**Hand-over after the customer visit**

The customer runs long-range filming flights and keeps wrecking light quadcopters. They want a heavy-duty 10.5-inch long-range FPV quadcopter, about 50 a year. It is a premium product: stiffness and easy repair come before price.

**What it carries**
- An eight-cell pack, 29.6 V and 1.3 kg, up to 200 x 80 x 60 mm, strapped on, with a QS8 plug.
- An action camera, 52.4 x 51.2 x 28 mm and 133 g, looking 25 to 30 degrees up. It must come off without tools, and its charging door must stay reachable.
- A 20 mm digital nose camera with M2 side screws, adjustable at least from 15 to 30 degrees up.
- Two control aerials roughly at right angles, two video aerials and a satellite receiver.
- A small spoiler over the tail, which is the customer's mark.

**What it must fit**
- Propellers of 266.7 mm on a 5 mm shaft with M5 thread. Each gives 43 N at 0.8 N m and 15,000 rpm; continuous duty is 0.35 N m.
- Motors on four M3 screws on a 19 mm circle.
- Boards on the 30.5 mm M3 pattern. The video bay takes 20, 25.5 and 30.5 mm patterns.

**Targets**
- Dry mass 1.7 kg, with cameras but without pack and propellers.
- Thrust at least four times the take-off weight.
- At most 520 mm between opposite motor axes, for their case.
- Blades at least 10 mm from each other and 15 mm from anything at their height.
- No arm vibration in hover that spoils the picture.
- Only soft, replaceable feet touch the ground.
- A broken arm can be replaced singly.
- Dry weather, with dust and grass at landing.

**Our side**
We are a small metal and plastics workshop. We cannot cut carbon laminate or print rubbery plastics, and one fitter builds each aircraft with hand tools.

# The design

## What each rotor has to do

The target mass plus the pack is 3.0 kg. I size for 3.2 kg, because a frame without carbon will probably be heavy.

- Full thrust: 4 x 43 = 172 N against 31 N of weight, a ratio of about 5.5 before the propellers' own mass.
- Hover: 7.8 N a rotor. Torque and thrust both follow speed squared, so this takes 0.8 x 7.8 / 43 = 0.15 N m at 15,000 x √(7.8/43) = 6,400 rpm.
- Pack at full throttle: 1.3 kg x 172 / 3.2 = 70 N on the deck. I use 75 N.

## Keeping the deck out of the blades

The propeller seats stand 50.5 mm above the ground and the top plate lies at 51.5 to 55.5 mm. Deck and blades share a level, so the deck must fit between the left and right discs. This sets the rotor spacing: 372 mm across and 278 mm along.

| Choice | Taken | Alternative | Why it loses |
|---|---|---|---|
| Rotor layout | 372 x 278 mm | 278 mm square | Leaves 11 mm between left and right discs; the deck is 88 mm wide |
| Pack | On the top plate | Under the belly | Feet would have to be about 60 mm taller, or the pack would take the landings |
| Lower plates | Two part-length plates, overlapping at the arms | Two full-length plates | Two more areas of about 120 x 75 mm; a 1 mm skin alone adds 25 g each |
| Arms | Pocketed 7075 | Solid 7075 | About 33 g more an arm |
| Stator | 36 x 11 mm | 28 x 18 mm | Same diameter² x length, but the propeller stands 7 mm higher |

The bottom plate runs from the nose past the centre, the middle plate from just ahead of the centre to the tail. The 10 mm arms are clamped where the two overlap. Seven 45 mm standoffs carry the top plate in front and seven 31 mm ones behind.

## An arm without carbon

Each arm is 16 x 10 mm, pocketed 8.5 mm deep from below. This leaves a 1.5 mm skin, 2 mm walls and slanted 1.2 mm ribs against twist.

- First fully pocketed section, 116 mm from the rotor: 43 x 116 / 87 mm³ = 57 MPa, ribs not counted.
- Outer bolt, 164 mm from the rotor: 43 x 164 / 183 mm³ = 39 MPa across the net section. The hole's edge will see more.

Both are low for 7075-T6, which yields near 500 MPa. At continuous duty, even three times the net stress at the hole's edge is 3 x 39 x 0.35 / 0.8 = 51 MPa, against a fatigue strength near 160 MPa. Stiffness is the harder question. I estimate the first arm resonance near 70 Hz, or 4,200 rpm. Hover lies above that, but a descent at low throttle may cross it.

Two dowels place each arm in the bottom plate. Two M4 bolts from below clamp it and end in threads in the middle plate.

## A low motor that pulls on its bearings the right way

The propeller sits directly on an outrunner's bell. At 700 rpm/V the motor gives 0.0136 N m/A, so 0.35 N m takes 26 A and 0.8 N m takes 59 A. Turning at 15,000 rpm needs 21.4 V plus the winding's drop, 25.5 V in all. 29.6 V covers this, but the pack's sag at full throttle is still to be measured.

Two 685 bearings sit 22.5 mm apart in the base. Thrust pulls the shaft upward; a clip and shim pass it to the lower bearing, which bears against a step in the base. It does not rely on the press fit.

We buy the wound stator, magnets and bearings, and turn the base, bell, flux ring and shaft.

## Current and heat in the middle

At peak the shafts take 4 x 0.8 N m x 1,571 rad/s = 5.0 kW, or 170 A at 29.6 V before losses. With the winding's drop it is 4 x 59 x 25.5 / 29.6 = 203 A. I allow 200 A in bursts, just short of full thrust and within the QS8 plug's 300 A peak.

One four-channel speed controller lies lowest in the stack, with the flight controller above it on silicone grommets. Two gap pads lead heat into the middle plate: 6 W/mK x 896 mm² / 5.9 mm = 0.9 W/K. Whether that suits continuous duty isn't shown: the controller's heat loss must be worked out first. Full power is for bursts only.

Three leads run along each arm under a tied cover. The plug faces the gap between the right propellers. Its holder also guides the leads to the rear bay and steadies the two capacitors. There is no main fuse, because a blown one would drop the aircraft.

## Cameras, aerials and feet

- The nose camera turns on its side screws against rubber washers. Curved slots stop it at 10 and 35 degrees.
- The action camera sits in a hood that hooks into a fixed foot; one thumb screw holds it. The hood is separate because a stiff print will not stretch over the camera.
- One control dipole lies across the nose. The other stands on a side mast, within 5 degrees of upright.
- The spoiler is 75 mm wide, which keeps its end plates 15 mm outside the rear discs. At 131 mm they would reach about 12 mm over them, and a blade that strikes one can bring the aircraft down. The price is a smaller customer's mark.
- Soft bumpers enclose the arm ends and hold the belly 2.5 mm off the ground.

## Pieces

| Pieces | Material | Process | What it asks of the shape |
|---|---|---|---|
| Three plates, four arms | 7075-T6, anodised | Routed from both sides | Pocket corners of 3.2 mm in plates, 1.7 mm in arms |
| Standoffs | 6061-T6 | Turned, tapped | One section, two lengths |
| Motor base, bell | 6061-T6, 7075-T6 | Turned, then milled | Bores and spigots on one axis |
| Flux ring | Mild steel S235 | Turned | Stepped bore cut in one chucking |
| Shaft | Stainless 420 | Turned, hardened, ground | Thread left soft |
| Bumpers | TPU | Moulded in two aluminium halves | 1 degree of draft, parting at the widest line |
| Mast, spoiler, plug holder, tail mount, cradle | PA12 | Sintered | Takes knocks or heat; needs no supports |
| Wire covers, nose mount, bulkhead, receiver holder | PETG | Filament printed | Gabled cable openings in the upright walls |
| Two controllers | FR4 | Etched, reflowed | 30.5 mm pattern |

At 50 aircraft only the bumpers justify a mould: we need 200 soft pieces and cannot print them.

## Building and mending

1. Fit the stack screws, short standoffs and video transmitter to the middle plate.
2. Set the dowelled arms on the bottom plate, lay the middle plate on them and bolt from below. Add the long standoffs.
3. Add motors, bumpers and boards; solder the leads and tie the covers.
4. Slide the holders, mast, bulkhead, nose and tail mounts over the standoffs.
5. Close the top plate. Add the cradle foot, spoiler, hood and aerials.

The dowels enter both plates, so an arm cannot simply slide out. The fitter takes the bumper, cover and motor off the arm, with the leads still soldered. Then he removes the eight arm bolts and seven belly screws and lowers the bottom plate by about 5 mm. The arms return to the same place, but whether this slower repair is easy enough is a question to the customer.

## Verdicts

The model that follows does not yet have the deeper bumper soles and the pack stop asked for below; they hold up its release, and so do the customer's answers on the mass and the arm repair.

| Target | Verdict |
|---|---|
| Dry mass 1.7 kg | **Missed**: estimated at 1.9 kg before the bumpers' deeper soles, the price of aluminium. Question to the customer: are 0.2 kg and the weight of those soles acceptable on top, if hover then takes at least (3.2 / 3.0)^1.5 = 1.10 times the power? |
| Carry the pack | Met: 236 mm of free deck; 75 N over the 120 mm span gives about 22 MPa in the top plate, which yields near 500 MPa |
| Thrust four times weight | To be tested; about 5.5 calculated |
| Motor diagonal 520 mm | Met: 464 mm |
| Blade gaps 10 and 15 mm | Met by the frame: 11.3 mm between blades, 10.8 mm after the dowels' play, and 21 mm to the top plate and the mast. A pack of the full 200 x 80 mm keeps 15 mm only if it is strapped right behind the cradle, with 4 mm to spare; the deck needs a stop behind it |
| Camera angles | Met: 28 degrees fixed; 10 to 35 adjustable |
| Action camera off without tools, door reachable | Met: thumb screw, and a window over the door |
| Control aerials at right angles | Met within 5 degrees |
| Standard patterns, shaft and QS8 plug | Met: boards 30.5 mm, video bay 20, 25.5 and 30.5 mm, motors 19 mm; 5 mm shaft with M5; QS8 fitted |
| Video aerials, satellite receiver, spoiler | Met: all have their mounts at the tail |
| 0.35 N m continuous | To be tested: heat in the motors and the speed controller |
| Steady picture in hover | To be tested |
| Only soft feet touch | **Missed** in grass; met only standing on flat ground. The nose aerial's ties hang 1.7 mm above it, and two screw heads in each bumper lie only 0.3 mm inside the sole, so hard or uneven landings are to be tested. The bumpers need deeper soles, worked out from the bumps in the turf and the squeeze of a landing; this adds some weight |
| Single arm replaceable | Met with hand tools, but all eight arm bolts come out |
| Dust and grass | To be tested; the bearings have shields, not seals |
| One fitter, hand tools | Met for screws, ties and soldering. Not shown for the motors: the press for their fits and the balancer for their rotors must be settled |
| Premium price | Not costed |

One more weak spot remains. The plates' pocket skins are only 1 mm thick and can dent. What the belly's skin needs to survive a stone is still to be worked out.

design.py (build123d, millimetres) builds the pieces and their assembly, and ends with product, the parts list, where each made piece names the folder of its shop programs. Its other words: bodies: what moves as one, the first standing still; joins: how the copies of a body hold; joints: a tree, each at 0 in the pose drawn; stops: copies that meet at the end of a range; cables: drawn only; order: each copy with the way it comes from, and how far; show: about six seconds of the product at work; carries: the load of its use; yearly: how many are made in a year; spec: the ratings, loads, sizes and flows of such a product; drives: what moves each axis; tools: tool points with their payload; balances: it walks, flies, swims or balances. Part 1 of 2:

FILE: design.py
"""10.5-inch long-range FPV quadcopter, without propellers and battery. The nose points to -y, the left side to +x."""
import math

from build123d import *


UP = (Align.CENTER, Align.CENTER, Align.MIN)
DOWN = (Align.CENTER, Align.CENTER, Align.MAX)

# Levels
PLATE = 4
ARM_T = 10
SHORT_POST = 31
LONG_POST = ARM_T + PLATE + SHORT_POST
Z_BELLY = 2.5
Z_ARM = Z_BELLY + PLATE
Z_MID = Z_ARM + ARM_T
Z_DECK = Z_MID + PLATE
Z_TOP = Z_DECK + SHORT_POST
Z_ROOF = Z_TOP + PLATE

# Rotors: front left, front right, rear right, rear left
MOTOR_X, MOTOR_Y = 186, 139
CORNERS = [(1, -1), (-1, -1), (-1, 1), (1, 1)]
REACH = math.hypot(MOTOR_X, MOTOR_Y)
ARM_ANGLES = [math.degrees(math.atan2(b * MOTOR_Y, a * MOTOR_X)) for a, b in CORNERS]

# Screw holes
M2_CLEAR, M3_CLEAR, M4_CLEAR = 2.4, 3.4, 4.5
M3_SINK, M4_SINK = 6.8, 9  # for ISO 10642 heads
INSERT_D, INSERT_L = 4, 5  # brass heat-set insert M3

# Standoffs: x of the outer ones, y of the row
POST_D, POST_THREAD, POST_DRILL, POST_EDGE = 6, 8, 11, 0.3
NOSE_X, NOSE_Y = 21, -152
BULKHEAD_X, BULKHEAD_Y = 24, -111
MAST_X, MAST_Y = 35.5, -52
WAIST_X, WAIST_Y = 33, 68
BAY_X, BAY_Y = 24, 111
TAIL_X, TAIL_Y = 21, 152
CRADLE_POSTS = [(s * x, y) for x, y in ((NOSE_X, NOSE_Y), (BULKHEAD_X, BULKHEAD_Y)) for s in (1, -1)]
MAST_POSTS = [(s * MAST_X, MAST_Y) for s in (1, 0, -1)]
REAR_POSTS = [(s * WAIST_X, WAIST_Y) for s in (1, 0, -1)] + [(s * BAY_X, BAY_Y) for s in (1, -1)]
TAIL_POSTS = [(s * TAIL_X, TAIL_Y) for s in (1, -1)]
SLEEVE_BORE = POST_D + 0.3

# Plates: the left half of each outline as x, y, corner radius
PLATE_EDGE, DECK_HALF = 0.8, 44
EDGE_BREAK = 0.3  # under plates and arms, and round their slots and windows
TOP_OUTLINE = [(9, -140, 8), (13, -161, 4), (29, -161, 6), (33, -115, 80), (DECK_HALF, -62, 30), (DECK_HALF, 62, 30), (33, 115, 60), (29, 160, 6)]
MIDDLE_OUTLINE = [(32.5, -38, 8), (58, -57, 4), (69, -40, 4), (48, 0, 70), (69, 40, 4), (58, 57, 4), (42, 72, 15), (33, 115, 60), (29, 160, 6)]
BOTTOM_OUTLINE = [(28.5, -161, 6), (35, -108, 100), (42, -58, 8), (60, -50, 4), (68, -38, 4), (47, 0, 70), (68, 38, 4), (58, 54, 4), (32.5, 40, 10)]
STRAP_X, STRAP_YS, STRAP_SLOT = 36, (-24, 32), (38, 3.5)
# Slanted windows of the top plate: x, y, length, width, angle
TOP_SLOTS = [(21, -67, 15, 7, 28), (9, -84, 8, 4, 30), (15, 70, 19, 7, -32), (12, 94, 12, 5, -25), (13, 121, 16, 5, 48), (15, 145, 19, 7, -45)]
TOP_WINDOWS = [[(14, -93, 1.6), (29, -96, 1.6), (30, -85, 1.6)], [(30, 89, 1.6), (28, 107, 1.6), (20, 102, 1.6)]]
TOP_EYE = (0, 134, 10, 7, 0)
NOSE_TIE_X, NOSE_TIE_Y, TIE_SLOT = 9, -157, (5, 2.2)
CENTRE_HOLE = 18
STACK = 30.5  # the standard 30.5 mm board pattern, M3
VIDEO_PATTERN, VIDEO_Y = 25.5, 108  # the standard 25.5 mm pattern, M2
SPARE_PATTERNS, SPARE_Y = ((20, M2_CLEAR), (30.5, M3_CLEAR)), 100

# Pockets in the plates' undersides, those of the left half
POCKET_DEPTH, POCKET_R = 3, 3.2
TOP_POCKETS = [[(1, -137), (13, -137), (17, -146), (27, -146), (29.5, -117), (1, -117)],
               [(1, -115), (18, -115), (18, -105), (32, -105), (37, -79), (1, -79)],
               [(1, -77), (38, -77), (40.5, -58), (1, -58)],
               [(8, -56), (28, -56), (32, -44), (32, -14), (1, -14), (1, -45)],
               [(1, -12), (32, -12), (32, 22), (1, 22)],
               [(1, 24), (32, 24), (32, 60), (1, 60)],
               [(6, 62), (27, 62), (27, 74), (38, 74), (36, 84), (1, 84), (1, 76)],
               [(1, 86), (36, 86), (32, 106), (1, 106)],
               [(1, 108), (17, 108), (19, 117), (29.5, 117), (27.5, 146), (16, 146), (16, 157), (1, 157)]]
SIDE_POCKETS = [[(13, s), (53, s), (53, 31 * s)] for s in (1, -1)]
FRONT_POCKET, REAR_POCKET = ([(1, 10 * s), (35, 35 * s), (1, 35 * s)] for s in (-1, 1))
MIDDLE_POCKETS = [*SIDE_POCKETS, FRONT_POCKET, REAR_POCKET,
                  [(1, 37), (38, 37), (56, 51), (45, 62), (1, 62)],
                  [(7, 64), (27, 64), (27, 74), (38, 74), (33, 101), (1, 101), (1, 75)],
                  [(1, 103), (19, 103), (19, 117), (29.5, 117), (28.5, 129), (1, 129)],
                  [(1, 131), (28, 131), (27, 146), (15, 146), (15, 157), (1, 157)]]
BOTTOM_POCKETS = [*SIDE_POCKETS, REAR_POCKET,
                  [(1, -10), (49, -46), (1, -46)],
                  [(7, -48), (29, -48), (29, -58), (38.5, -58), (35.5, -82), (1, -82), (1, -59)],
                  [(1, -84), (35, -84), (32, -105), (18, -105), (18, -116), (1, -116)],
                  [(1, -118), (30.5, -118), (27, -146), (15, -146), (15, -154), (1, -154)]]

# Arm: x along it from the rotor axis
ARM_W, ARM_EDGE = 16, 1.2
ARM_ROOT = 26  # from the aircraft's centre
ARM_BOLTS = (34, 68)
ARM_DOWELS, DOWEL_D, DOWEL_L = (42, 60), 3, 14
DOWEL_PRESS, DOWEL_SLIP, DOWEL_BLIND, DOWEL_DEPTH = 2.98, 3.03, 3.1, 2.6  # its holes in arm, bottom plate and middle plate
TRUSS_X, TRUSS_PITCH, TRUSS_BAYS, TRUSS_RIB = -32, 14, 7, 1.2  # pockets in the underside
TRUSS_WALL, TRUSS_DEPTH, TRUSS_R, ROOT_POCKET_L = 2, 8.5, 1.7, 11
PAD_POCKETS = [[(-20.5, -8.5), (-11, -11), (-11, 11), (-20.5, 8.5)], *([(-8, 11 * s), (14.5, 11 * s), (11, 17.5 * s)] for s in (1, -1))]
PAD_OUTLINE = [(-32, ARM_W / 2, 40), (12, 20, 6), (17, 11, 6), (13.5, 0, 12)]
MOTOR_PCD = 19  # the standard 19 mm motor pattern, four M3
CLIP_HOLE = 9
PILOT_D, PILOT_H, PILOT_SEAT, PILOT_DEPTH = 13.9, 1, 14, 1.2  # the motor's spigot and its recess

# Bumper
BUMPER_OUTLINE = [(-30, 12, 2.2), (18.5, 29, 7), (26.5, 20, 6), (20.3, 0, 2)]
BUMPER_SOLE = [(-22, 9, 1), (16, 22.5, 4), (21, 17, 3), (15.5, 0, 4)]
BUMPER_H, BUMPER_TOP_EDGE, BUMPER_WAIST, BUMPER_PLAY = 21, 1.8, 4.5, 0.15
BUMPER_SCREW_SEAT, BUMPER_SCREW_ROOM = 3.3, 6.2
BUMPER_DRAFT = 1
HORN_CORE, HORN_CORE_H = (16.5, 18, 8, 3.2, -47), 17  # hollows from below, so that horns and sole give
SOLE_CORES, SOLE_CORE_H = [[(-19.5, 1), (-12, 1), (-12, 10), (-19.5, 7.5)], [(-4, 12), (13.5, 12), (10, 17.5)]], 3

# Wire cover and cable ties
COVER_L, COVER_X = 104, -94
COVER_OUTSIDE = [(6.3, 0), (6.3, 4.8), (3.4, 7.8)]
COVER_INSIDE = [(4.6, 0), (4.6, 4.2), (2.6, 6.2)]
TIE_W, TIE_T, TIE_HEAD = 2, 0.8, (4, 3, 3.8)
TIE_PITCH, TIE_LIFT = 26, 1
SEAM_W, SEAM_DEPTH = 0.6, 0.4
ARM_TIES = [(k - 1.5) * TIE_PITCH for k in range(4)]

# Motor: z from the arm's top face. The stator is 36 x 11, the largest that this bell holds
BASE_D, BASE_H, BASE_GROOVES = 28, 10.5, (3.6, 6)
LEAD_SLOT_W, LEAD_SLOT_Z, LEAD_SLOT_R = 8, 7, 9
STATOR_D, STATOR_H, STATOR_Z, TEETH = 36, 11, 14.5, 12
TOOTH_W = 3.4  # wide enough to carry a magnet's flux without saturating
TUBE_D, TUBE_TOP, SHOULDER_D, STEP_BORE = 14, 26.5, 15.6, 9.5
BEARING_D, BEARING_W, BEARING_SPLIT = 11, 5, 6.9  # bearing 685
BEARING_SEAT = BEARING_D - 0.01
LOWER_BEARING_Z, UPPER_BEARING_Z = -PILOT_H, TUBE_TOP - BEARING_W  # flush with the base's ends, so that the E-clip slides on below the spigot
BELL_D, RING_Z, RING_TOP = 43, 13, 29
RING_BORE, RING_SEAT = 39.1, 40.5  # behind the magnets, and over the bell's spigot
RIBS, RIB_PITCH, RIB_W, RIB_DEPTH, RIB_FIRST = 6, 1.2, 0.6, 0.2, 2.7
MAGNETS, MAGNET_T, MAGNET_W, MAGNET_H, MAGNET_Z = 14, 1.3, 6.8, 12, 14
SPIGOT_D, SPIGOT_Z = RING_SEAT + 0.07, MAGNET_Z + MAGNET_H
COMB_D, COMB_TOP = RING_BORE - 0.1, SPIGOT_Z + 0.2  # clear of the ring's bore and of its step
COMB_Z, COMB_SLOT = SPIGOT_Z - 2.5, MAGNET_W + 0.1  # the spigot ends in teeth that space the magnets
PUTTY_T, PUTTY_ANGLE = 1.2, 20
RIM_BORE, WEB_Z, RIM_Z, RIM_EDGE = COMB_D - 2, 28.4, 30, 0.7
CROWN_D, HUB_D, HUB_Z, SEAT_D, SEAT_Z = 39.6, 18.4, 32, 15, 34
SPOKES, SPOKE_PHASE = 6, 42
SPOKE_EDGE = [(10.1, 1.7, 1.2), (15, 0.9, 2), (18.7, 4.6, 1.2)]  # along the spoke, across it, radius
WINDOW_CROWN, WINDOW_EDGE, WINDOW_Z = (19.4, 12), 0.3, WEB_Z - 0.2
FORK_HOLE, FORK_AT = 1.6, (18.3, 1.7)  # round, for the three-cornered windows in the forks
SHAFT_D, SHAFT_END, SHAFT_TOP, SHAFT_THREAD_Z = 5, -3.5, 50, 40.5  # the standard 5 mm propeller seat with M5
HUB_BORE = SHAFT_D - 0.03
COLLAR_D, SHIM_T, CLIP_GROOVE, CLIP_T = 6.5, 0.5, 3.2, 0.6  # E-clip DIN 6799
CLIP_Z = LOWER_BEARING_Z - SHIM_T - CLIP_T
PROP_NUT_H = 7

# Nose mount and nose camera: y from the first row of standoffs, z from the bottom plate
PILLAR = [(12.5, -5.5, 1.5), (26.3, -5.5, 5), (26.3, 5.5, 5), (15, 5.5, 0), (15, 13, 1), (12.5, 13, 1)]
SLEEVE_WINDOW = [(0, 14), (7, 9), (7, 39), (0, 34)]
NOSE_FLOOR = 2.5
NOSE_CAMERA_W = 20  # the standard 20 mm digital camera, M2 side screws
PIVOT_Y, PIVOT_Z, NOSE_TILT, TILT_RANGE = 9, 24.5, 25, (10, 35)
TILT_SCREW_R, TILT_SLOT = 6.5, 2.2  # the second screw runs in a curved slot
FRICTION_T, FRICTION_SQUEEZE = 1, 0.2  # rubber washers under the four screws

# Bulkhead and buzzer: y from the second row
BULKHEAD_SLEEVE, BULKHEAD_FRONT, BULKHEAD_T = 10.6, -4, 3
BUZZER, BUZZER_X, BUZZER_FACE = (16, 12, 29), 18, 8.5
BUZZER_TIES, TUNNEL_Y = (8, 18.5), 6.7

# Receiver holder and mast: y from the third row
SLEEVE_D = 10
RECEIVER, RECEIVER_X, RECEIVER_Z = (13, 4, 22), 13.5, 14
HOLDER_FRONT, HOLDER_T = -1.5, 7
MAST_W, MAST_LEAN, MAST_OUT, ELBOW_Z, HEAD_Z, MAST_TOP = 9, 12, 14, 29, 104, 130.5
MAST_DEPTH, MAST_R = SLEEVE_D, 2
MAST_BORE, STAY_W, STAY_T = POST_D + 0.2, 8, 4
SADDLE_W, SADDLE_L, SADDLE_T, SADDLE_LIP = 8.6, 21, 5, 0.8
MAST_TIES, HEAD_TIE = (56, 67.5, 86, 101.5), 126
DIPOLE_HALF, DIPOLE_D, DIPOLE_X, DIPOLE_Z, DIPOLE_LEAN = 76, 5.5, -1.8, 119.5, 5
COAX_D = 1.6

# Battery plug and its holder: y from the fourth row, z from the middle plate
PLUG, PLUG_PITCH, PLUG_CUP = (27, 13, 18), 13, 6  # QS8 with 8 mm pins: wide, high, deep
FLANGE_W, FLANGE_T, FLANGE_SCREWS = 44, 2.5, 36
PLUG_AT, PLUG_YAW = (-40, -28.5, 21.5), 35  # it faces the gap between the right propellers: the battery's leads pass the blades by 23 mm
PLUG_PLAY, PLUG_WALL, PLUG_FLOOR, PLUG_BOSS = 0.2, 2.5, 1.8, 8
STRAP_GAP = 3  # under the top plate, across the whole deck
DUCT_X, DUCT_Y, HOLDER_LOW = (13, 30), (-34, -4), 11.5
DUCT_WAY, CROSS_WALL, SHELF_Y, SHELF_TOP = ((6, 27.5), (18, 26.3)), (-4, 2), -13, 16.8

# Tail mount, video antennas and spoiler: y from the last row
TAIL_SLEEVE = 14.6
POD_W, POD_SIDE = 44, [(17, 0), (55, -9.5), (55, 8), (17, 21.5)]
POD_SLOPE = math.degrees(math.atan2(POD_SIDE[3][1] - POD_SIDE[2][1], POD_SIDE[2][0] - POD_SIDE[3][0]))
GPS = (28, 28, 11)
SOCKET_AT, SOCKET_D, SOCKET_DEPTH, SOCKET_RISE = (7, 19, 38), 8.5, 7, 7
SOCKET_PLAY, SOCKET_SHELL, SOCKET_TIE_Z, SOCKET_TIE_W = 0.4, 5, 4.5, 3.6
POD_WALL, POD_HOLLOW_Y = 1.8, 25
ANTENNA_SPLAY, ANTENNA_BACK = 24, 25.5
STEM_D, STEM_L, STEM_BEND, LABEL_AT = 4.4, 195, 20, 58
FOOT_T = 3
WING_SPAN, WING_Z, WING_DROOP, WING_POST_X = 72, 28, 0.8, 14  # the end plates stay 15 mm outside the rear discs
WING_SECTION = [(5, 0.2, 0.7), (11, -1.2, 8), (29, 1.2, 0.6), (29, 3, 0.6), (11, 2.8, 8), (5, 2, 0.7)]
WING_THICKNESS = (0.8, 1.25, 1.45, 1.25, 0.8)  # times the section, from tip to tip
END_PLATE = [(0, 28.7, 0.8), (2, 19.7, 0.8), (33, 29.2, 0.8), (32, 34.7, 0.8)]
FIN_EYE, FIN_EYE_Z = 2.5, 9.5

# Action camera and cradle: in the cradle's frame y runs up its face and z out along the lens
CRADLE_AT, CRADLE_TILT = (0, -3, 18), 28
ACTION_CAMERA, ACTION_R, ACTION_PLAY = (52.4, 51.2, 28), 7, 0.2  # GoPro Hero 11 Mini
CRADLE_W, CRADLE_LOW, CRADLE_HIGH, CRADLE_WALL, BACK_T = 56, -2.5, 52.8, 1.6, 3
ACTION_Y = 25.3
CRADLE_DEPTH = CRADLE_WALL + ACTION_CAMERA[2]
LENS_AT, LENS_COVER, LENS_RISE, LENS_RING = (10.4, 35), 31.5, 7, 38
FOAM, FOAM_X, FOAM_SQUEEZE = (7, 36, 3), 15.2, 1
BACK_Z, BACK_TOP = -CRADLE_DEPTH - FOAM[2] + FOAM_SQUEEZE, ACTION_Y + ACTION_CAMERA[1] / 2 + ACTION_PLAY
BACK_OUTLINE, BACK_WINDOW = [(19, -1, 0), (19, BACK_TOP, 5)], (22, 30, 5)
TAB_W, TAB_L, KNOB_D, KNOB_H, KNOB_SHANK = 16, 10, 12, 2.5, 6  # the hood's tab and its thumb screw
DOOR_WINDOW = (38, 21, 4)
HOOK, HOOK_X, HOOK_Z, HOOD_LIFT = (8, 1.5, 3), 17, -19.5, 1.7  # two tongues under the hood drop into the wedge
FOOT_OUTLINE = [(9.5, 12.5, 8), (13.5, -8, 4), (28.2, -8, 5.5), (32.3, 43, 6), (24, 52, 6)]
CONE_D, CONE_TOP, CONE_H, CONE_FLOOR = 9.5, 6.6, 3.8, 1

# Boards
BOARD_T, NUT_H, LOCK_NUT_H, GROMMET_D, GROMMET_H, BOARD_HOLE = 1.6, 2.4, 4, 6, 3.5, 4
ESC_SIZE, FC_SIZE, BOARD_R = (64, 62), (40, 40), 3
Z_ESC = Z_DECK + NUT_H + GROMMET_H
Z_FC = Z_ESC + BOARD_T + 2 * GROMMET_H
PHASE_X, PHASE_YS, PHASE_HOLE = 29.5, (5, 14.5, 24), 1.8
BATTERY_PADS, BATTERY_HOLE = ((-3, 26.5), (6, 26.5)), 3.6  # plus, minus
CAPACITOR, CAPACITOR_STAND = (12.5, 30), 4  # the can lies behind the board, on its own short legs
CAPACITOR_XS, LEG_Y, LEG_PITCH, LEG_D, LEG_HOLE = (15, -15), 28.5, 5, 0.6, 0.9
CAPACITOR_PADS = [((x - LEG_PITCH / 2, LEG_Y), (x + LEG_PITCH / 2, LEG_Y)) for x in CAPACITOR_XS]
REGULATOR_PADS = ((-13, -28), (-9.5, -28))
# Sockets of the flight controller: the middle of the mouth, and the way it faces
SOCKETS = {"controller": (-4, -20, 0), "receiver": (6.5, -20, 0), "buzzer": (20, -6, 90), "satellite": (5, 20, 180), "video": (-5.5, 20, 180), "USB": (-20, 0, 270)}
Z_CAPACITOR = Z_ESC + BOARD_T + 1
GAP_PAD, GAP_PAD_X = (8, 56, Z_ESC - Z_DECK), 23
VIDEO_UNIT = (30.5, 32.5, 14.5)
REGULATOR, REGULATOR_AT = (18, 28, 7), (-10, -78)
LEAD_D = 2.6


# Sketches that several pieces share

def rounded(corners):
    """A polygon from (x, y) or (x, y, corner radius)."""
    points = [c[:2] for c in corners]
    if sum(a[0] * b[1] - b[0] * a[1] for a, b in zip(points, points[1:] + points[:1])) < 0:
        points.reverse()
    with BuildSketch() as shape:
        Polygon(*points, align=None)
        for x, y, radius in (c for c in corners if len(c) > 2 and c[2]):
            fillet(shape.vertices().sort_by_distance((x, y, 0))[0], radius)
    return shape.sketch


def both_sides(half):
    """The outline whose half at +x is given."""
    return rounded(half + [(-c[0], *c[1:]) for c in reversed(half) if c[0]])


def both_edges(half):
    """The outline whose half at +y is given."""
    return rounded(half + [(c[0], -c[1], *c[2:]) for c in reversed(half) if c[1]])


def turned(x, y, angle):
    a = math.radians(angle)
    return x * math.cos(a) - y * math.sin(a), x * math.sin(a) + y * math.cos(a)


def square(pitch, y=0):
    return [(a * pitch / 2, y + b * pitch / 2) for a, b in CORNERS]


def half_section(points):
    """A turned piece's section from (radius, z)."""
    return Plane.XZ * rounded(points)


def rims(part):
    """The outer edges of a plate's bottom and top faces."""
    return [face.outer_wire().edges() for face in (part.faces().sort_by(Axis.Z)[0], part.faces().sort_by(Axis.Z)[-1])]


def mouths(part):
    """The edges of the openings in a plate's top face."""
    return [edge for opening in part.faces().sort_by(Axis.Z)[-1].inner_wires() for edge in opening.edges()]


def underside(part):
    """All edges of a plate's bottom face."""
    return part.edges().group_by(Axis.Z)[0]


BOLT_PLACES = [turned(s, 0, angle) for angle in ARM_ANGLES for s in ARM_BOLTS]
DOWEL_PLACES = [turned(s, 0, angle) for angle in ARM_ANGLES for s in ARM_DOWELS]
MOTOR_HOLES = [turned(MOTOR_PCD / 2, 0, 45 + 90 * k) for k in range(4)]
NOSE_TIE_SLOTS = [(s * NOSE_TIE_X, NOSE_TIE_Y, *TIE_SLOT, 0) for s in (1, -1)]
FORK_HOLES = [turned(FORK_AT[0], s * FORK_AT[1], k * 360 / SPOKES) for k in range(SPOKES) for s in (-1, 1)]


def slots(rows):
    with BuildSketch() as shape:
        for x, y, length, width, angle in rows:
            with Locations((x, y)):
                SlotOverall(length, width, rotation=angle)
    return shape.sketch


def top_openings():
    with BuildSketch() as shape:
        add(slots([(STRAP_X, y, *STRAP_SLOT, 90) for y in STRAP_YS] + TOP_SLOTS))
        for window in TOP_WINDOWS:
            add(rounded(window))
        mirror(about=Plane.YZ)
        add(slots([TOP_EYE]))
    return shape.sketch


def arm_outline():
    return both_edges([(ARM_ROOT - REACH, ARM_W / 2, 3)] + PAD_OUTLINE)


def plate_pockets(half):
    with BuildSketch() as shape:
        for corners in half:
            add(rounded([(x, y, POCKET_R) for x, y in corners]))
        mirror(about=Plane.YZ)
    return shape.sketch


def arm_pockets():
    """Triangles between slanted ribs, which keep the open section stiff against twist; one pocket between the dowels, three in the pad."""
    half = ARM_W / 2 - TRUSS_WALL
    slope = math.atan2(2 * half, TRUSS_PITCH)
    foot = TRUSS_PITCH - TRUSS_RIB / 2 / math.sin(slope)
    bay = rounded([(-foot, half, TRUSS_R), (foot, half, TRUSS_R), (0, half - foot * math.tan(slope), TRUSS_R)])
    with BuildSketch() as shape:
        for k in range(TRUSS_BAYS):
            with Locations((TRUSS_X - k * TRUSS_PITCH, 0)):
                add(bay, rotation=180 * k)
        with Locations((sum(ARM_DOWELS) / 2 - REACH, 0)):
            RectangleRounded(ROOT_POCKET_L, 2 * half - 1, TRUSS_R)
        for corners in PAD_POCKETS:
            add(rounded([(x, y, TRUSS_R) for x, y in corners]))
    return shape.sketch


def bell_window():
    """The window between the spoke along +x and the next one."""
    pitch = 360 / SPOKES
    far = [(*turned(x, -y, pitch), r) for x, y, r in reversed(SPOKE_EDGE)]
    return rounded(SPOKE_EDGE + [(*turned(WINDOW_CROWN[0], 0, pitch / 2), WINDOW_CROWN[1])] + far)


def lead_slot():
    return both_edges([(-LEAD_SLOT_R, LEAD_SLOT_W / 2, 1.7), (-LEAD_SLOT_R - 14, LEAD_SLOT_W / 2, 1.7)])


def band(bundle):
    """A cable tie's strap, drawn tight round a convex sketch."""
    with BuildSketch() as shape:
        add(bundle)
        offset(amount=TIE_T)
        add(bundle, mode=Mode.SUBTRACT)
    return shape.sketch



def make_top_plate():
    with BuildPart() as plate:
        extrude(both_sides(TOP_OUTLINE), PLATE)
        chamfer(rims(plate)[1], PLATE_EDGE)
        extrude(top_openings(), PLATE, dir=(0, 0, 1), mode=Mode.SUBTRACT)
        chamfer(mouths(plate), EDGE_BREAK)
        extrude(plate_pockets(TOP_POCKETS), POCKET_DEPTH, dir=(0, 0, 1), mode=Mode.SUBTRACT)
        chamfer(underside(plate), EDGE_BREAK)
        with Locations(Plane.XY.offset(PLATE)):
            with Locations(*CRADLE_POSTS, *TAIL_POSTS):
                Hole(M3_CLEAR / 2)
            with Locations(*MAST_POSTS, *REAR_POSTS):
                CounterSinkHole(M3_CLEAR / 2, M3_SINK / 2, counter_sink_angle=90)
    return plate.part


# Hole sizes with their places
MIDDLE_HOLES = {M3_CLEAR: REAR_POSTS + TAIL_POSTS + square(STACK), M2_CLEAR: square(VIDEO_PATTERN, VIDEO_Y)}
for spare, size in SPARE_PATTERNS:
    MIDDLE_HOLES[size] += square(spare, SPARE_Y)
BOTTOM_HOLES = {M3_CLEAR: CRADLE_POSTS + MAST_POSTS, M4_CLEAR: BOLT_PLACES + square(STACK), DOWEL_SLIP: DOWEL_PLACES}
BOTTOM_SINKS = {M3_SINK: CRADLE_POSTS + MAST_POSTS, M4_SINK: BOLT_PLACES}
ARM_HOLES = {M3_CLEAR: MOTOR_HOLES, M4_CLEAR: [(s - REACH, 0) for s in ARM_BOLTS], DOWEL_PRESS: [(s - REACH, 0) for s in ARM_DOWELS], CLIP_HOLE: [(0, 0)]}


def make_middle_plate():
    with BuildPart() as plate:
        extrude(both_sides(MIDDLE_OUTLINE), PLATE)
        chamfer(rims(plate)[1], PLATE_EDGE)
        extrude(plate_pockets(MIDDLE_POCKETS), POCKET_DEPTH, dir=(0, 0, 1), mode=Mode.SUBTRACT)
        chamfer(underside(plate), EDGE_BREAK)
        Hole(CENTRE_HOLE / 2)
        for size, places in MIDDLE_HOLES.items():
            with Locations(*places):
                Hole(size / 2)
        with Locations(*BOLT_PLACES):
            Hole(4 / 2)
        with Locations(*DOWEL_PLACES):
            Cylinder(DOWEL_BLIND / 2, DOWEL_DEPTH, align=UP, mode=Mode.SUBTRACT)
    return plate.part


def make_bottom_plate():
    with BuildPart() as plate:
        extrude(both_sides(BOTTOM_OUTLINE), PLATE)
        chamfer(rims(plate)[1], PLATE_EDGE)
        extrude(slots(NOSE_TIE_SLOTS), PLATE, mode=Mode.SUBTRACT)
        chamfer(mouths(plate), EDGE_BREAK)
        extrude(plate_pockets(BOTTOM_POCKETS), POCKET_DEPTH, dir=(0, 0, 1), mode=Mode.SUBTRACT)
        chamfer(underside(plate), EDGE_BREAK)
        Hole(CENTRE_HOLE / 2)
        for size, places in BOTTOM_HOLES.items():
            with Locations(*places):
                Hole(size / 2)
        for size, places in BOTTOM_SINKS.items():  # the heads lie flush, so that the bumpers alone touch the ground
            with Locations(*places):
                Cone(size / 2, 1, size / 2 - 1, align=UP, mode=Mode.SUBTRACT)
    return plate.part


def make_arm():
    with BuildPart() as arm:
        extrude(arm_outline(), ARM_T)
        chamfer(rims(arm)[1], ARM_EDGE)
        extrude(arm_pockets(), TRUSS_DEPTH, dir=(0, 0, 1), mode=Mode.SUBTRACT)
        chamfer(underside(arm), EDGE_BREAK)
        for size, places in ARM_HOLES.items():
            with Locations(*places):
                Hole(size / 2)
        with Locations((0, 0, ARM_T)):
            Cylinder(PILOT_SEAT / 2, PILOT_DEPTH, align=DOWN, mode=Mode.SUBTRACT)
    return arm.part


def standoff(length):
    with BuildPart() as post:
        Cylinder(POST_D / 2, length, align=UP)
        chamfer(post.edges().filter_by(GeomType.CIRCLE), POST_EDGE)
        for end in (Plane.XY.offset(length), Plane(origin=(0, 0, 0), z_dir=(0, 0, -1))):
            with Locations(end):
                Cylinder(3 / 2, POST_THREAD, align=DOWN, mode=Mode.SUBTRACT)
                Cylinder(2.5 / 2, POST_DRILL, align=DOWN, mode=Mode.SUBTRACT)
    return post.part


def make_long_standoff():
    return standoff(LONG_POST)


def make_short_standoff():
    return standoff(SHORT_POST)


# Motor

def make_motor_base():
    foot, tube, seat, step = BASE_D / 2, TUBE_D / 2, BEARING_SEAT / 2, STEP_BORE / 2
    lower, pilot = LOWER_BEARING_Z + BEARING_W, PILOT_D / 2
    with BuildPart() as base:
        revolve(half_section([(seat + 0.3, -PILOT_H), (pilot - 0.3, -PILOT_H), (pilot, 0.3 - PILOT_H), (pilot, 0),
                              (foot - 0.5, 0), (foot, 0.5), (foot, BASE_H - 0.5), (foot - 0.5, BASE_H), (SHOULDER_D / 2, BASE_H),
                              (SHOULDER_D / 2, STATOR_Z), (tube, STATOR_Z), (tube, TUBE_TOP - 0.4), (tube - 0.4, TUBE_TOP), (seat + 0.3, TUBE_TOP),
                              (seat, TUBE_TOP - 0.3), (seat, UPPER_BEARING_Z), (step, UPPER_BEARING_Z), (step, lower), (seat, lower), (seat, 0.3 - PILOT_H)]), Axis.Z)
        for z in BASE_GROOVES:
            revolve(half_section([(foot - RIB_DEPTH, z - RIB_W), (foot + 1, z - RIB_W), (foot + 1, z), (foot - RIB_DEPTH, z)]), Axis.Z, mode=Mode.SUBTRACT)
        with Locations(*MOTOR_HOLES):
            Hole(3 / 2)
        extrude(Pos(0, 0, LEAD_SLOT_Z) * lead_slot(), BASE_H - LEAD_SLOT_Z, mode=Mode.SUBTRACT)
    return base.part


def make_bell():
    bore, rim = HUB_BORE / 2, BELL_D / 2
    with BuildPart() as bell:
        revolve(half_section([(bore, WEB_Z + 0.3), (bore + 0.3, WEB_Z), (RIM_BORE / 2, WEB_Z), (RIM_BORE / 2, COMB_Z), (COMB_D / 2 - 0.3, COMB_Z),
                              (COMB_D / 2, COMB_Z + 0.3), (COMB_D / 2, COMB_TOP), (SPIGOT_D / 2 - 0.3, COMB_TOP), (SPIGOT_D / 2, COMB_TOP + 0.3),
                              (SPIGOT_D / 2, RING_TOP), (rim, RING_TOP), (rim, RIM_Z - RIM_EDGE), (rim - RIM_EDGE, RIM_Z),
                              (CROWN_D / 2, RIM_Z), (HUB_D / 2, HUB_Z), (SEAT_D / 2, HUB_Z), (SEAT_D / 2, SEAT_Z), (bore, SEAT_Z)]), Axis.Z)
        with BuildSketch(Plane.XY.offset(WINDOW_Z)):
            with PolarLocations(0, SPOKES):
                add(bell_window())
        extrude(amount=SEAT_Z - WINDOW_Z, mode=Mode.SUBTRACT)
        crown = bell.faces().filter_by(GeomType.CONE).sort_by(SortBy.AREA)[-1]
        chamfer([edge for window in crown.inner_wires() for edge in window.edges()], WINDOW_EDGE)
        with Locations(*[(x, y, WINDOW_Z) for x, y in FORK_HOLES]):
            Cylinder(FORK_HOLE / 2, SEAT_Z - WINDOW_Z, align=UP, mode=Mode.SUBTRACT)
        with BuildSketch(Plane.XY.offset(COMB_Z)):
            with PolarLocations(RIM_BORE / 2, MAGNETS):
                Rectangle(4, COMB_SLOT)
        extrude(amount=SPIGOT_Z - COMB_Z, mode=Mode.SUBTRACT)
    return bell.part


RIB_TOPS = [RING_TOP - RIB_FIRST - k * RIB_PITCH for k in range(RIBS)]


def make_flux_ring():
    """Behind the magnets its wall carries their flux under the steel's knee of 1.7 T."""
    bore, seat, rim = RING_BORE / 2, RING_SEAT / 2, BELL_D / 2
    with BuildPart() as ring:
        revolve(half_section([(bore, RING_Z), (rim - 0.3, RING_Z), (rim, RING_Z + 0.3), (rim, RING_TOP),
                              (seat + 0.3, RING_TOP), (seat, RING_TOP - 0.3), (seat, SPIGOT_Z), (bore, SPIGOT_Z)]), Axis.Z)
        for top in RIB_TOPS:
            revolve(half_section([(rim - RIB_DEPTH, top - RIB_W), (rim + 1, top - RIB_W), (rim + 1, top), (rim - RIB_DEPTH, top)]), Axis.Z, mode=Mode.SUBTRACT)
    return ring.part


def make_shaft():
    r, groove, collar = SHAFT_D / 2, CLIP_GROOVE / 2, COLLAR_D / 2
    low, high = CLIP_Z - 0.05, CLIP_Z + CLIP_T
    with BuildPart() as shaft:
        revolve(half_section([(0, SHAFT_END), (r - 0.3, SHAFT_END), (r, SHAFT_END + 0.3), (r, low), (groove, low), (groove, high), (r, high), (r, TUBE_TOP),
                              (collar, TUBE_TOP), (collar, WEB_Z), (r, WEB_Z), (r, SHAFT_TOP - 0.5), (r - 0.5, SHAFT_TOP), (0, SHAFT_TOP)]), Axis.Z)
    return shaft.part


def make_stator_core():
    with BuildPart() as core:
        with BuildSketch(Plane.XY.offset(STATOR_Z)):
            Circle(STATOR_D / 2)
            Circle(STATOR_D / 2 - 1.2, mode=Mode.SUBTRACT)
            with PolarLocations(STATOR_D / 2 - 1, TEETH, start_angle=180 / TEETH):
                Rectangle(3, 2, mode=Mode.SUBTRACT)
            with PolarLocations(13, TEETH):
                Rectangle(9, TOOTH_W)
            Circle(9.5)
            Circle(TUBE_D / 2 + 0.02, mode=Mode.SUBTRACT)
        extrude(amount=STATOR_H)
    return core.part


def make_winding():
    middle, coil_top = STATOR_Z + STATOR_H / 2, STATOR_H + 4.2
    with BuildPart() as winding:
        for k in range(TEETH):
            tooth = Plane.YZ.rotated((0, 0, k * 360 / TEETH)).shift_origin((0, 0, middle))
            for start, length, width in ((10, 3.2, 5), (13.2, 3.1, 6.6)):
                with BuildSketch(tooth.offset(start)):
                    RectangleRounded(width, coil_top - (6.6 - width) / 2, 2)
                    Rectangle(TOOTH_W, STATOR_H, mode=Mode.SUBTRACT)
                extrude(amount=length)
        with BuildSketch(Plane.XY.offset(BASE_H + 1)):  # the links between the coils
            Circle(12.6)
            Circle(10.6, mode=Mode.SUBTRACT)
        extrude(amount=2)
        with Locations((-11.6, 0, LEAD_SLOT_Z + 0.3)):  # the three phase ends
            Box(1.6, LEAD_SLOT_W - 0.4, BASE_H + 1.5 - LEAD_SLOT_Z, align=UP)
    return winding.part


def make_magnet():
    back = RING_BORE / 2 - 0.02
    with BuildPart() as magnet:
        with BuildSketch():
            Circle(back)
            Circle(back - MAGNET_T, mode=Mode.SUBTRACT)
            with Locations((back, 0)):
                Rectangle(10, MAGNET_W, mode=Mode.INTERSECT)
        extrude(amount=MAGNET_H)
    return magnet.part


def make_balancing_putty():
    """The dab under the magnets that trims a finished rotor to grade G2.5; its place and size differ from rotor to rotor."""
    bore = RING_BORE / 2
    with BuildPart() as putty:
        revolve(half_section([(bore - PUTTY_T, RING_Z), (bore, RING_Z), (bore, MAGNET_Z), (bore - PUTTY_T, MAGNET_Z)]), Axis.Z, PUTTY_ANGLE)
    return putty.part


def ring(outside, bore, height):
    with BuildPart() as part:
        Cylinder(outside / 2, height, align=UP)
        Hole(bore / 2)
    return part.part


def make_clip():
    with BuildPart() as clip:
        add(ring(7, CLIP_GROOVE, CLIP_T))
        with Locations((3.5, 0)):
            Box(7, 2.7, CLIP_T, align=UP, mode=Mode.SUBTRACT)
    return clip.part


def make_propeller_nut():
    with BuildPart() as nut:
        revolve(half_section([(0, 0), (4.8, 0), (4.8, 0.8), (3.9, 1.6), (3.9, PROP_NUT_H - 1), (3.2, PROP_NUT_H), (0, PROP_NUT_H)]), Axis.Z)
        with BuildSketch(Plane.XY.offset(0.8)):
            RegularPolygon(4, 6, major_radius=False)
        extrude(amount=4.2)
        Hole(SHAFT_D / 2)
    return nut.part



def bumper_cores():
    with BuildPart() as cores:
        extrude(slots([HORN_CORE]), HORN_CORE_H, taper=BUMPER_DRAFT)
        for corners in SOLE_CORES:
            extrude(rounded([(x, y, 1.2) for x, y in corners]), SOLE_CORE_H)
        mirror(about=Plane.XZ)
    return cores.part


def make_bumper():
    with BuildPart() as bumper:
        waist = Pos(0, 0, BUMPER_WAIST) * both_edges(BUMPER_OUTLINE)
        extrude(waist, BUMPER_H - BUMPER_WAIST, taper=BUMPER_DRAFT)
        chamfer(rims(bumper)[1], BUMPER_TOP_EDGE)
        loft([both_edges(BUMPER_SOLE), waist], ruled=True)
        with BuildSketch(Plane.XY.offset(Z_ARM)):
            add(arm_outline())
            offset(amount=BUMPER_PLAY)
        extrude(amount=BUMPER_H, taper=-BUMPER_DRAFT, mode=Mode.SUBTRACT)
        add(bumper_cores(), mode=Mode.SUBTRACT)
        for places, size, height in (([(0, 0)], CLIP_HOLE, Z_ARM),
                                     (MOTOR_HOLES[::2], M3_CLEAR, Z_ARM), (MOTOR_HOLES[::2], BUMPER_SCREW_ROOM, BUMPER_SCREW_SEAT),  # two screws hold bumper and motor
                                     (MOTOR_HOLES[1::2], BUMPER_SCREW_ROOM, Z_ARM)):  # two bear on the arm itself, and stay tight when the bumper creeps
            with Locations(*places):
                Cone(size / 2 + height * math.tan(math.radians(BUMPER_DRAFT)), size / 2, height, align=UP, mode=Mode.SUBTRACT)
    return bumper.part


def make_wire_cover():
    with BuildPart() as cover:
        extrude(Plane.YZ * both_sides(COVER_OUTSIDE), COVER_L / 2, both=True)
        extrude(Plane.YZ * both_sides(COVER_INSIDE), COVER_L / 2, both=True, mode=Mode.SUBTRACT)
        with Locations(*[(x, 0, TIE_LIFT) for x in ARM_TIES]):
            Box(TIE_W + 0.6, ARM_W, TIE_T + 0.4, align=UP, mode=Mode.SUBTRACT)
        for x in ARM_TIES:  # a seam over each tie
            with BuildSketch(Plane.YZ.offset(x)):
                Rectangle(ARM_W, ARM_T, align=(Align.CENTER, Align.MIN))
                offset(both_sides(COVER_OUTSIDE), -SEAM_DEPTH, mode=Mode.SUBTRACT)
                split(bisect_by=Plane.XZ.offset(-TIE_LIFT), keep=Keep.BOTTOM)
            extrude(amount=SEAM_W / 2, both=True, mode=Mode.SUBTRACT)
    return cover.part


def sleeve_window(x):
    """The notch that bares a standoff on the outer side of its sleeve."""
    return Plane.XZ * rounded([(x + math.copysign(a, x), z) for a, z in SLEEVE_WINDOW])


def make_nose_mount():
    inner, cheek = PILLAR[0][0], NOSE_CAMERA_W / 2
    with BuildPart() as mount:
        extrude(rounded(PILLAR), LONG_POST)
        with BuildSketch(Plane.XZ.offset(-1)):
            add(rounded([(inner, PIVOT_Z - 12), (inner, PIVOT_Z + 12), (cheek, PIVOT_Z + 9), (cheek, PIVOT_Z - 9)]))
        extrude(amount=-11)
        extrude(Plane.YZ.offset(cheek) * rounded([(11, PIVOT_Z - 6), (16.5, PIVOT_Z), (16.5, PIVOT_Z + 9, 3), (11, PIVOT_Z + 9)]), PILLAR[3][0] - cheek)
        extrude(sleeve_window(NOSE_X), 6, both=True, mode=Mode.SUBTRACT)
        with Locations((NOSE_X, 0)):
            Hole(SLEEVE_BORE / 2)
        mirror(about=Plane.YZ)
        with Locations((0, 4.5, 0)):
            Box(2 * inner + 1, 15, NOSE_FLOOR, align=UP)
        with Locations(Plane.YZ * Pos(PIVOT_Y, PIVOT_Z)):
            Hole(M2_CLEAR / 2)
        play = math.degrees((TILT_SLOT - 2) / 2 / TILT_SCREW_R)
        with BuildSketch(Plane.YZ):
            with BuildLine(mode=Mode.PRIVATE):
                arc = CenterArc((PIVOT_Y, PIVOT_Z), TILT_SCREW_R, 90 - TILT_RANGE[1] + play, TILT_RANGE[1] - TILT_RANGE[0] - 2 * play)
            SlotArc(arc, TILT_SLOT)
        extrude(amount=NOSE_X, both=True, mode=Mode.SUBTRACT)
    return mount.part


def make_bulkhead():
    with BuildPart() as wall:
        with BuildSketch():
            with Locations((0, BULKHEAD_FRONT + BULKHEAD_T / 2)):
                Rectangle(2 * BULKHEAD_X, BULKHEAD_T)
            with GridLocations(2 * BULKHEAD_X, 0, 2, 1):
                Circle(BULKHEAD_SLEEVE / 2)
        extrude(amount=LONG_POST)
        for side in (1, -1):
            extrude(sleeve_window(side * BULKHEAD_X), 6, both=True, mode=Mode.SUBTRACT)
        with Locations((BUZZER_X - 1, (BUZZER_FACE - 2) / 2, 0)):  # the buzzer's seat
            Box(BUZZER[0] - 2, BUZZER_FACE + 2, BUZZER[2], align=UP)
        with Locations(*[(BUZZER_X, TUNNEL_Y - 0.6, z) for z in BUZZER_TIES]):
            Box(BUZZER[0] + 4, 1.2, TIE_W + 0.6, mode=Mode.SUBTRACT)
        with GridLocations(2 * BULKHEAD_X, 0, 2, 1):
            Hole(SLEEVE_BORE / 2)
        extrude(Plane.XZ * both_sides([(6, 0), (6, 5), (0, 11)]), 6, both=True, mode=Mode.SUBTRACT)  # the way for the nose cables
        with Locations((0, BULKHEAD_FRONT)):  # the seam down its middle
            Box(SEAM_W, 2 * SEAM_DEPTH, LONG_POST, align=UP, mode=Mode.SUBTRACT)
    return wall.part


def make_receiver_holder():
    end = MAST_X - SLEEVE_D / 2 - 0.5
    with BuildPart() as holder:
        with BuildSketch(Plane.XZ.offset(-HOLDER_FRONT)):
            add(rounded([(-MAST_X, 0), (end, 0), (end, 17), (end - 7, 27), (-MAST_X, 27)]))
        extrude(amount=-HOLDER_T)
        with BuildSketch(Plane.XZ.offset(-HOLDER_FRONT - 3)):
            add(rounded([(0, 0), (end, 0), (end, 27), (end - 5, 34), (0, 34)]))
        extrude(amount=3 - HOLDER_T)
        for x, height in ((0, LONG_POST - STAY_T), (-MAST_X, LONG_POST)):
            with Locations((x, 0)):
                Cylinder(SLEEVE_D / 2, height, align=UP)
                Hole(SLEEVE_BORE / 2)
        with Locations((RECEIVER_X, HOLDER_FRONT, RECEIVER_Z)):
            Box(RECEIVER[0] + 0.4, 2 * RECEIVER[1] - 2, RECEIVER[2] + 0.4, mode=Mode.SUBTRACT)
        extrude(Plane.XZ * Pos(-MAST_X / 2, 0) * both_sides([(9, 0), (9, 14), (0, 23)]), 8, both=True, mode=Mode.SUBTRACT)  # cable way
    return holder.part


def mast_x(z):
    return MAST_OUT + (z - LONG_POST) * math.tan(math.radians(MAST_LEAN))


def mast_section(z, radius):
    return Pos(mast_x(z), 0, z) * rounded([(a * MAST_W / 2, b * MAST_DEPTH / 2, radius) for a, b in CORNERS])


DIPOLE_SEAT = Pos(mast_x(DIPOLE_Z) + DIPOLE_X, (MAST_DEPTH + DIPOLE_D) / 2, DIPOLE_Z) * Rot(0, DIPOLE_LEAN, 180)


def make_mast():
    half, out = SLEEVE_D / 2, MAST_OUT + MAST_W / 2
    with BuildPart() as mast:
        foot = rounded([(a * half, b * half, 4.5) for a, b in CORNERS])
        extrude(foot, ELBOW_Z)
        knee = rounded([(-half, -half, 4.5), (out, -half, MAST_R), (out, half, MAST_R), (-half, half, 4.5)])
        loft([Pos(0, 0, ELBOW_Z) * foot, Pos(0, 0, LONG_POST) * knee], ruled=True)
        loft([mast_section(LONG_POST, MAST_R), mast_section(HEAD_Z, MAST_R), mast_section(HEAD_Z + 3, 1.2), mast_section(MAST_TOP, 1.2)], ruled=True)
        with BuildSketch(Plane.XY.offset(LONG_POST)):  # a stay to the middle standoff keeps it from swivelling
            Rectangle(MAST_X, STAY_W, align=(Align.MAX, Align.CENTER))
            with Locations((-MAST_X, 0)):
                Circle(half)
        extrude(amount=-STAY_T)
        with Locations((0, 0), (-MAST_X, 0)):
            Cylinder(MAST_BORE / 2, LONG_POST, align=UP, mode=Mode.SUBTRACT)
        with BuildSketch(Plane(DIPOLE_SEAT)):  # the dipole's hub lies in a saddle, its stem in a notch
            with Locations((0, -SADDLE_LIP)):
                Rectangle(SADDLE_W, SADDLE_T, align=(Align.CENTER, Align.MIN))
            SlotCenterPoint((0, -SADDLE_LIP), (0, 0), DIPOLE_D, mode=Mode.SUBTRACT)
        extrude(amount=SADDLE_L / 2, both=True)
        with Locations(DIPOLE_SEAT):
            Box(SADDLE_W, DIPOLE_D, DIPOLE_D, align=(Align.MIN, Align.CENTER, Align.CENTER), mode=Mode.SUBTRACT)
    return mast.part


def plug_section(play=0):
    w, h = PLUG[0] / 2 + play, PLUG[1] / 2 + play
    return rounded([(-w, -h), (w - 3, -h), (w, 3 - h), (w, h - 3), (w - 3, h), (-w, h)])


# The back of the plug's flange: y up, z toward the battery's plug
PLUG_SEAT = Pos(*PLUG_AT) * Rot(0, 0, PLUG_YAW - 90) * Rot(90, 0, 0)
FLANGE_HOLES = [(s * FLANGE_SCREWS / 2, 0) for s in (1, -1)]

def make_plug_holder():
    """Stands on two standoffs: the battery plug is screwed to its right end, the leads to the rear bay pass through its left, and the capacitors lie in saddles under it."""
    top, (front, back) = SHORT_POST - STRAP_GAP, DUCT_Y
    flange, inner, deep = FLANGE_W / 2, PLUG[0] / 2 + PLUG_PLAY, PLUG[2] + PLUG_PLAY
    with BuildPart() as holder:
        extrude(Plane.YZ.offset(DUCT_X[0]) * rounded([(front, HOLDER_LOW + 5, 2), (front + 6, HOLDER_LOW, 3), (back, HOLDER_LOW, 3), (back, top), (front, top)]), DUCT_X[1] - DUCT_X[0])
        chamfer(holder.faces().sort_by(Axis.X)[-1].edges().filter_by(lambda edge: edge.center().Z < top - 1), 1.2)
        with BuildSketch(Plane.XY.offset(HOLDER_LOW)):
            add(rounded([(-WAIST_X, CROSS_WALL[0]), (WAIST_X - 4, CROSS_WALL[0]), (WAIST_X - 4, CROSS_WALL[1], 2), (-WAIST_X, CROSS_WALL[1])]))
        extrude(amount=top - HOLDER_LOW)
        with Locations((0, CROSS_WALL[0], HOLDER_LOW)):
            Box(2 * CAPACITOR_XS[0] + CAPACITOR[0] + 3, CROSS_WALL[0] - SHELF_Y, SHELF_TOP - HOLDER_LOW, align=(Align.CENTER, Align.MAX, Align.MIN))
        with BuildSketch(Plane(PLUG_SEAT * Rot(-90, 0, 0)).offset(-PLUG[1] / 2)):  # the frame round the plug
            add(rounded([(flange, 0, 1), (flange, PLUG_BOSS, 2), (inner + PLUG_WALL, PLUG_BOSS + 4), (inner + PLUG_WALL, deep + PLUG_WALL, 2), (-flange, deep + PLUG_WALL), (-flange, 0, 1)]))
            Rectangle(2 * inner, deep, align=(Align.CENTER, Align.MIN), mode=Mode.SUBTRACT)
        extrude(amount=PLUG[1])
        with Locations(PLUG_SEAT):
            with Locations((0, -PLUG[1] / 2)):
                Box(FLANGE_W - 2, PLUG_FLOOR, PLUG_BOSS, align=(Align.CENTER, Align.MAX, Align.MAX))
            with Locations(*FLANGE_HOLES):
                Cylinder(INSERT_D / 2, INSERT_L + 1.5, align=DOWN, mode=Mode.SUBTRACT)
            with GridLocations(PLUG_PITCH, 0, 2, 1):
                Cylinder(4.2, deep + PLUG_WALL, align=DOWN, mode=Mode.SUBTRACT)
        with Locations((0, 0), (-WAIST_X, 0)):
            Cylinder(SLEEVE_D / 2, SHORT_POST, align=UP)
            Hole(SLEEVE_BORE / 2)
        extrude(Plane.XZ * rounded([(DUCT_WAY[0][a > 0], DUCT_WAY[1][b > 0], 2) for a, b in CORNERS]), -front, both=True, mode=Mode.SUBTRACT)
        with Locations(*[Plane.XZ * Pos(x, Z_CAPACITOR - Z_DECK) for x in CAPACITOR_XS]):  # open aft, over the cans' vents
            Cylinder(CAPACITOR[0] / 2 + 0.05, 2 * WAIST_Y, mode=Mode.SUBTRACT)
    return holder.part


def socket_place(side):
    """z along the antenna's stem, x aft."""
    return Pos(side * SOCKET_AT[0], *SOCKET_AT[1:]) * Rot(-ANTENNA_BACK, side * ANTENNA_SPLAY, 90)


POD_PLACE = Pos(0, (POD_SIDE[2][0] + POD_SIDE[3][0]) / 2 + 2.5, (POD_SIDE[2][1] + POD_SIDE[3][1]) / 2 - 2.5 * math.tan(math.radians(POD_SLOPE))) * Rot(-POD_SLOPE, 0, 0)


def make_tail_mount():
    with BuildPart() as mount:
        with BuildSketch():
            with GridLocations(2 * TAIL_X, 0, 2, 1):
                Circle(TAIL_SLEEVE / 2)
            add(both_sides([(TAIL_X, 1), (TAIL_X, 6), (14, 11, 3), (14, 23, 3)]))
        extrude(amount=SHORT_POST)
        extrude(Plane.YZ * rounded(POD_SIDE), POD_W / 2, both=True)
        with BuildPart(mode=Mode.SUBTRACT):  # the pod is a shell, open below, round the module's tub
            extrude(Plane.YZ * Pos(-POD_WALL, -POD_WALL * 1.5) * rounded(POD_SIDE), POD_W / 2 - POD_WALL, both=True)
            split(bisect_by=Plane.XZ.offset(-POD_HOLLOW_Y), keep=Keep.BOTTOM)
            with Locations(POD_PLACE):
                Box(GPS[0] + 2 * POD_WALL, GPS[1] + 2 * POD_WALL, GPS[2] + POD_WALL, align=DOWN, mode=Mode.SUBTRACT)
        extrude(Pos(0, 0, SHORT_POST) * both_sides([(12, 10, 3), (12, 23, 3)]), 4)
        for side in (1, -1):
            with Locations(socket_place(side) * Pos(0, 0, SOCKET_RISE)):
                Cylinder(SOCKET_D / 2, 16, align=DOWN)
        with Locations((0, 8, 3)):  # room for the leads
            Box(20, 20, 23, align=UP, mode=Mode.SUBTRACT)
        for side in (1, -1):
            with Locations(socket_place(side) * Pos(0, 0, SOCKET_RISE)):
                with Locations((SOCKET_PLAY / 2, 0)):
                    Cylinder((STEM_D + SOCKET_PLAY) / 2, SOCKET_RISE + SOCKET_DEPTH, align=DOWN, mode=Mode.SUBTRACT)
                # The socket ends as a half shell, into which a tie draws the stem with its whole pull
                Box(SOCKET_D, SOCKET_D + 1, SOCKET_SHELL, align=(Align.MIN, Align.CENTER, Align.MAX), mode=Mode.SUBTRACT)
            with Locations((socket_place(side) * Pos(0, 0, -SOCKET_DEPTH)).position + Vector(0, 0, 1)):
                Cylinder(1.4, 10, align=DOWN, mode=Mode.SUBTRACT)
            with Locations((side * TAIL_X, 0)):
                Hole(SLEEVE_BORE / 2)
            with BuildSketch(Plane((side * TAIL_X, 0, 18.5), x_dir=(0, 0, 1), z_dir=(side, -1.5, 0))):
                SlotOverall(14, 8)
            extrude(amount=TAIL_SLEEVE, mode=Mode.SUBTRACT)
        with Locations(POD_PLACE):  # the satellite module's pocket and its cable way
            Box(GPS[0] + 0.3, GPS[1] + 0.3, GPS[2], align=DOWN, mode=Mode.SUBTRACT)
            with Locations((0, -GPS[1] / 2, -GPS[2])):
                Box(9, 18, 5, align=UP, mode=Mode.SUBTRACT)
    return mount.part


def make_spoiler():
    tip = WING_SPAN / 2
    with BuildPart() as spoiler:
        extrude(both_sides([(12, 3, 3), (14, -7, 5), (TAIL_X + 7, -7, 6.5), (TAIL_X + 7, 8, 5)]), FOOT_T)
        chamfer(rims(spoiler)[1], 0.6)
        extrude(Plane.XZ.offset(-8) * both_sides([(13, FOOT_T - 1), (13, FOOT_T), (3, 7), (3, 14.5, 1.5)]), 4.4)
        with Locations(Plane.XZ * Pos(0, FIN_EYE_Z)):
            Hole(FIN_EYE / 2)
        for side in (1, -1):
            extrude(Plane.YZ.offset(side * WING_POST_X) * rounded([(-3, 0), (8, 0), (9, FOOT_T), (19, WING_Z + 1.5), (10, WING_Z + 1), (-3, FOOT_T)]), 2, both=True)
        loft([Plane.YZ.offset(k * tip / 2) * Pos(0, WING_Z - WING_DROOP * (k / 2) ** 2) * rounded([(y, z * times, r * min(times, 1)) for y, z, r in WING_SECTION])
              for k, times in enumerate(WING_THICKNESS, -2)])
        for side in (1, -1):
            extrude(Plane.YZ.offset(side * (tip + 0.5)) * rounded(END_PLATE), 1, both=True)
        with GridLocations(2 * TAIL_X, 0, 2, 1):
            Cylinder(M3_CLEAR / 2, FOOT_T, align=UP, mode=Mode.SUBTRACT)
    return spoiler.part


CRADLE_PLACE = Pos(*CRADLE_AT) * Rot(90 - CRADLE_TILT, 0, 0)
KNOB_SEAT = Pos(0, BACK_TOP, BACK_Z - TAB_L / 2) * Rot(-90, 0, 0)  # the top of the back, z along the thumb screw


def make_cradle_foot():
    """Foot, wedge and back of the cradle. Its hood is a piece of its own, as a stiff print won't fold aside for the screws or the camera"""
    with BuildPart() as foot:
        extrude(both_sides(FOOT_OUTLINE), FOOT_T)
        chamfer(rims(foot)[1], 0.8)
        with BuildPart():
            extrude(both_sides([(9, 13, 7), (11, 7.5, 1), (23, 7.5, 3), (26.5, 22)]), 12)
            split(bisect_by=Plane(CRADLE_PLACE * Pos(0, CRADLE_LOW, 0) * Rot(-90, 0, 0)), keep=Keep.BOTTOM)
        with BuildSketch(Plane(CRADLE_PLACE).offset(BACK_Z)):
            add(both_sides(BACK_OUTLINE))
            with Locations((0, ACTION_Y + 1)):  # over the cooling fins
                RectangleRounded(*BACK_WINDOW, mode=Mode.SUBTRACT)
        extrude(amount=-BACK_T)
        for side in (1, -1):  # gussets
            extrude(Plane.YZ.offset(side * 16) * rounded([(27, 1), (49, 1), (49, 43), (47.5, 43.5)]), 2, both=True)
        with Locations(CRADLE_PLACE * KNOB_SEAT):
            Box(TAB_W, TAB_L, INSERT_L + 3, align=DOWN)
            Cylinder(INSERT_D / 2, INSERT_L + 1.5, align=DOWN, mode=Mode.SUBTRACT)
        with Locations(*[CRADLE_PLACE * Pos(side * HOOK_X, CRADLE_LOW, HOOK_Z - 0.3) for side in (1, -1)]):  # the foam presses the tongues against the front faces
            Box(HOOK[0] + 0.6, 2 * HOOK[1] + 0.6, HOOK[2] + 0.6, mode=Mode.SUBTRACT)
        with Locations(*[(x, y - NOSE_Y) for x, y in CRADLE_POSTS]):
            Cylinder(M3_CLEAR / 2, FOOT_T, align=UP, mode=Mode.SUBTRACT)
    return foot.part


def make_cradle():
    """The hood. With the thumb screw out it lifts its tongues out of the wedge, and the camera slides out of its back."""
    width, height, _ = ACTION_CAMERA
    half = CRADLE_W / 2
    with BuildPart() as hood:
        extrude(Plane.YZ * rounded([(CRADLE_LOW, 0, 3.2), (CRADLE_HIGH, 0, 2.5), (CRADLE_HIGH, BACK_Z, 1.5), (CRADLE_LOW, BACK_Z, 1.5)]), half, both=True)
        fillet([edge for face in hood.faces().filter_by(Axis.X) for edge in face.edges()], 1.2)
        with BuildSketch(Plane.XY.offset(-2)):
            with Locations(LENS_AT):
                RectangleRounded(LENS_RING, LENS_RING, 9)
        extrude(amount=LENS_RISE + 2)
        chamfer(hood.faces().sort_by(Axis.Z)[-1].edges(), 1)
        with BuildSketch(Plane.XY.offset(-CRADLE_WALL)):
            with Locations((0, ACTION_Y)):
                RectangleRounded(width + 2 * ACTION_PLAY, height + 2 * ACTION_PLAY, ACTION_R + ACTION_PLAY)
        extrude(amount=BACK_Z, mode=Mode.SUBTRACT)
        with BuildSketch(Plane.XY.offset(-CRADLE_WALL)):
            with Locations(LENS_AT):
                RectangleRounded(LENS_COVER + 0.4, LENS_COVER + 0.4, ACTION_R + ACTION_PLAY)
            with Locations((-18, 26.3)):  # microphone window
                RectangleRounded(8, 10.5, 0.8)
        extrude(amount=LENS_RISE + CRADLE_WALL, mode=Mode.SUBTRACT)
        with BuildSketch(Plane.YZ.offset(width / 2 - ACTION_R)):  # the open left side
            add(rounded([(0.5, -CRADLE_WALL), (0.5, -26.5, 6), (47.5, -26.5, 5), (47.5, -CRADLE_WALL)]))
        extrude(amount=12, mode=Mode.SUBTRACT)
        with BuildSketch(Plane.YZ.offset(ACTION_R - width / 2)):  # over the door of the charging socket and the card
            with Locations((ACTION_Y, BACK_Z / 2)):
                RectangleRounded(*DOOR_WINDOW)
        extrude(amount=-12, mode=Mode.SUBTRACT)
        with Locations((-10, CRADLE_HIGH, -15)):  # over the shutter button
            Box(16, 6, 16, mode=Mode.SUBTRACT)
        with BuildSketch(Plane(KNOB_SEAT)):
            with Locations((0, -2)):
                RectangleRounded(TAB_W, TAB_L + 4, 2)
            Circle(M3_CLEAR / 2, mode=Mode.SUBTRACT)
        extrude(amount=CRADLE_HIGH - BACK_TOP)
        with Locations((0, CRADLE_LOW, BACK_Z)):
            Box(2 * BACK_OUTLINE[0][0] + 0.6, 6, 6, align=UP, mode=Mode.SUBTRACT)
        with Locations(*[(side * HOOK_X, CRADLE_LOW, HOOK_Z) for side in (1, -1)]):
            Box(*HOOK, align=(Align.CENTER, Align.MAX, Align.CENTER))
        split(bisect_by=Plane(CRADLE_PLACE.inverse() * Pos(0, 0, FOOT_T)), keep=Keep.TOP)
    return hood.part


# Boards

def board(size, holes):
    with BuildPart() as laminate:
        with BuildSketch():
            RectangleRounded(*size, BOARD_R)
        extrude(amount=BOARD_T)
        with Locations(*holes):
            Hole(BOARD_HOLE / 2)
    return laminate.part


def make_speed_controller():
    with BuildPart() as controller:
        add(board(ESC_SIZE, square(STACK)))
        with Locations(*[pad for pads in CAPACITOR_PADS for pad in pads]):
            Hole(LEG_HOLE / 2)
    return controller.part


def make_flight_controller():
    return board(FC_SIZE, square(STACK))
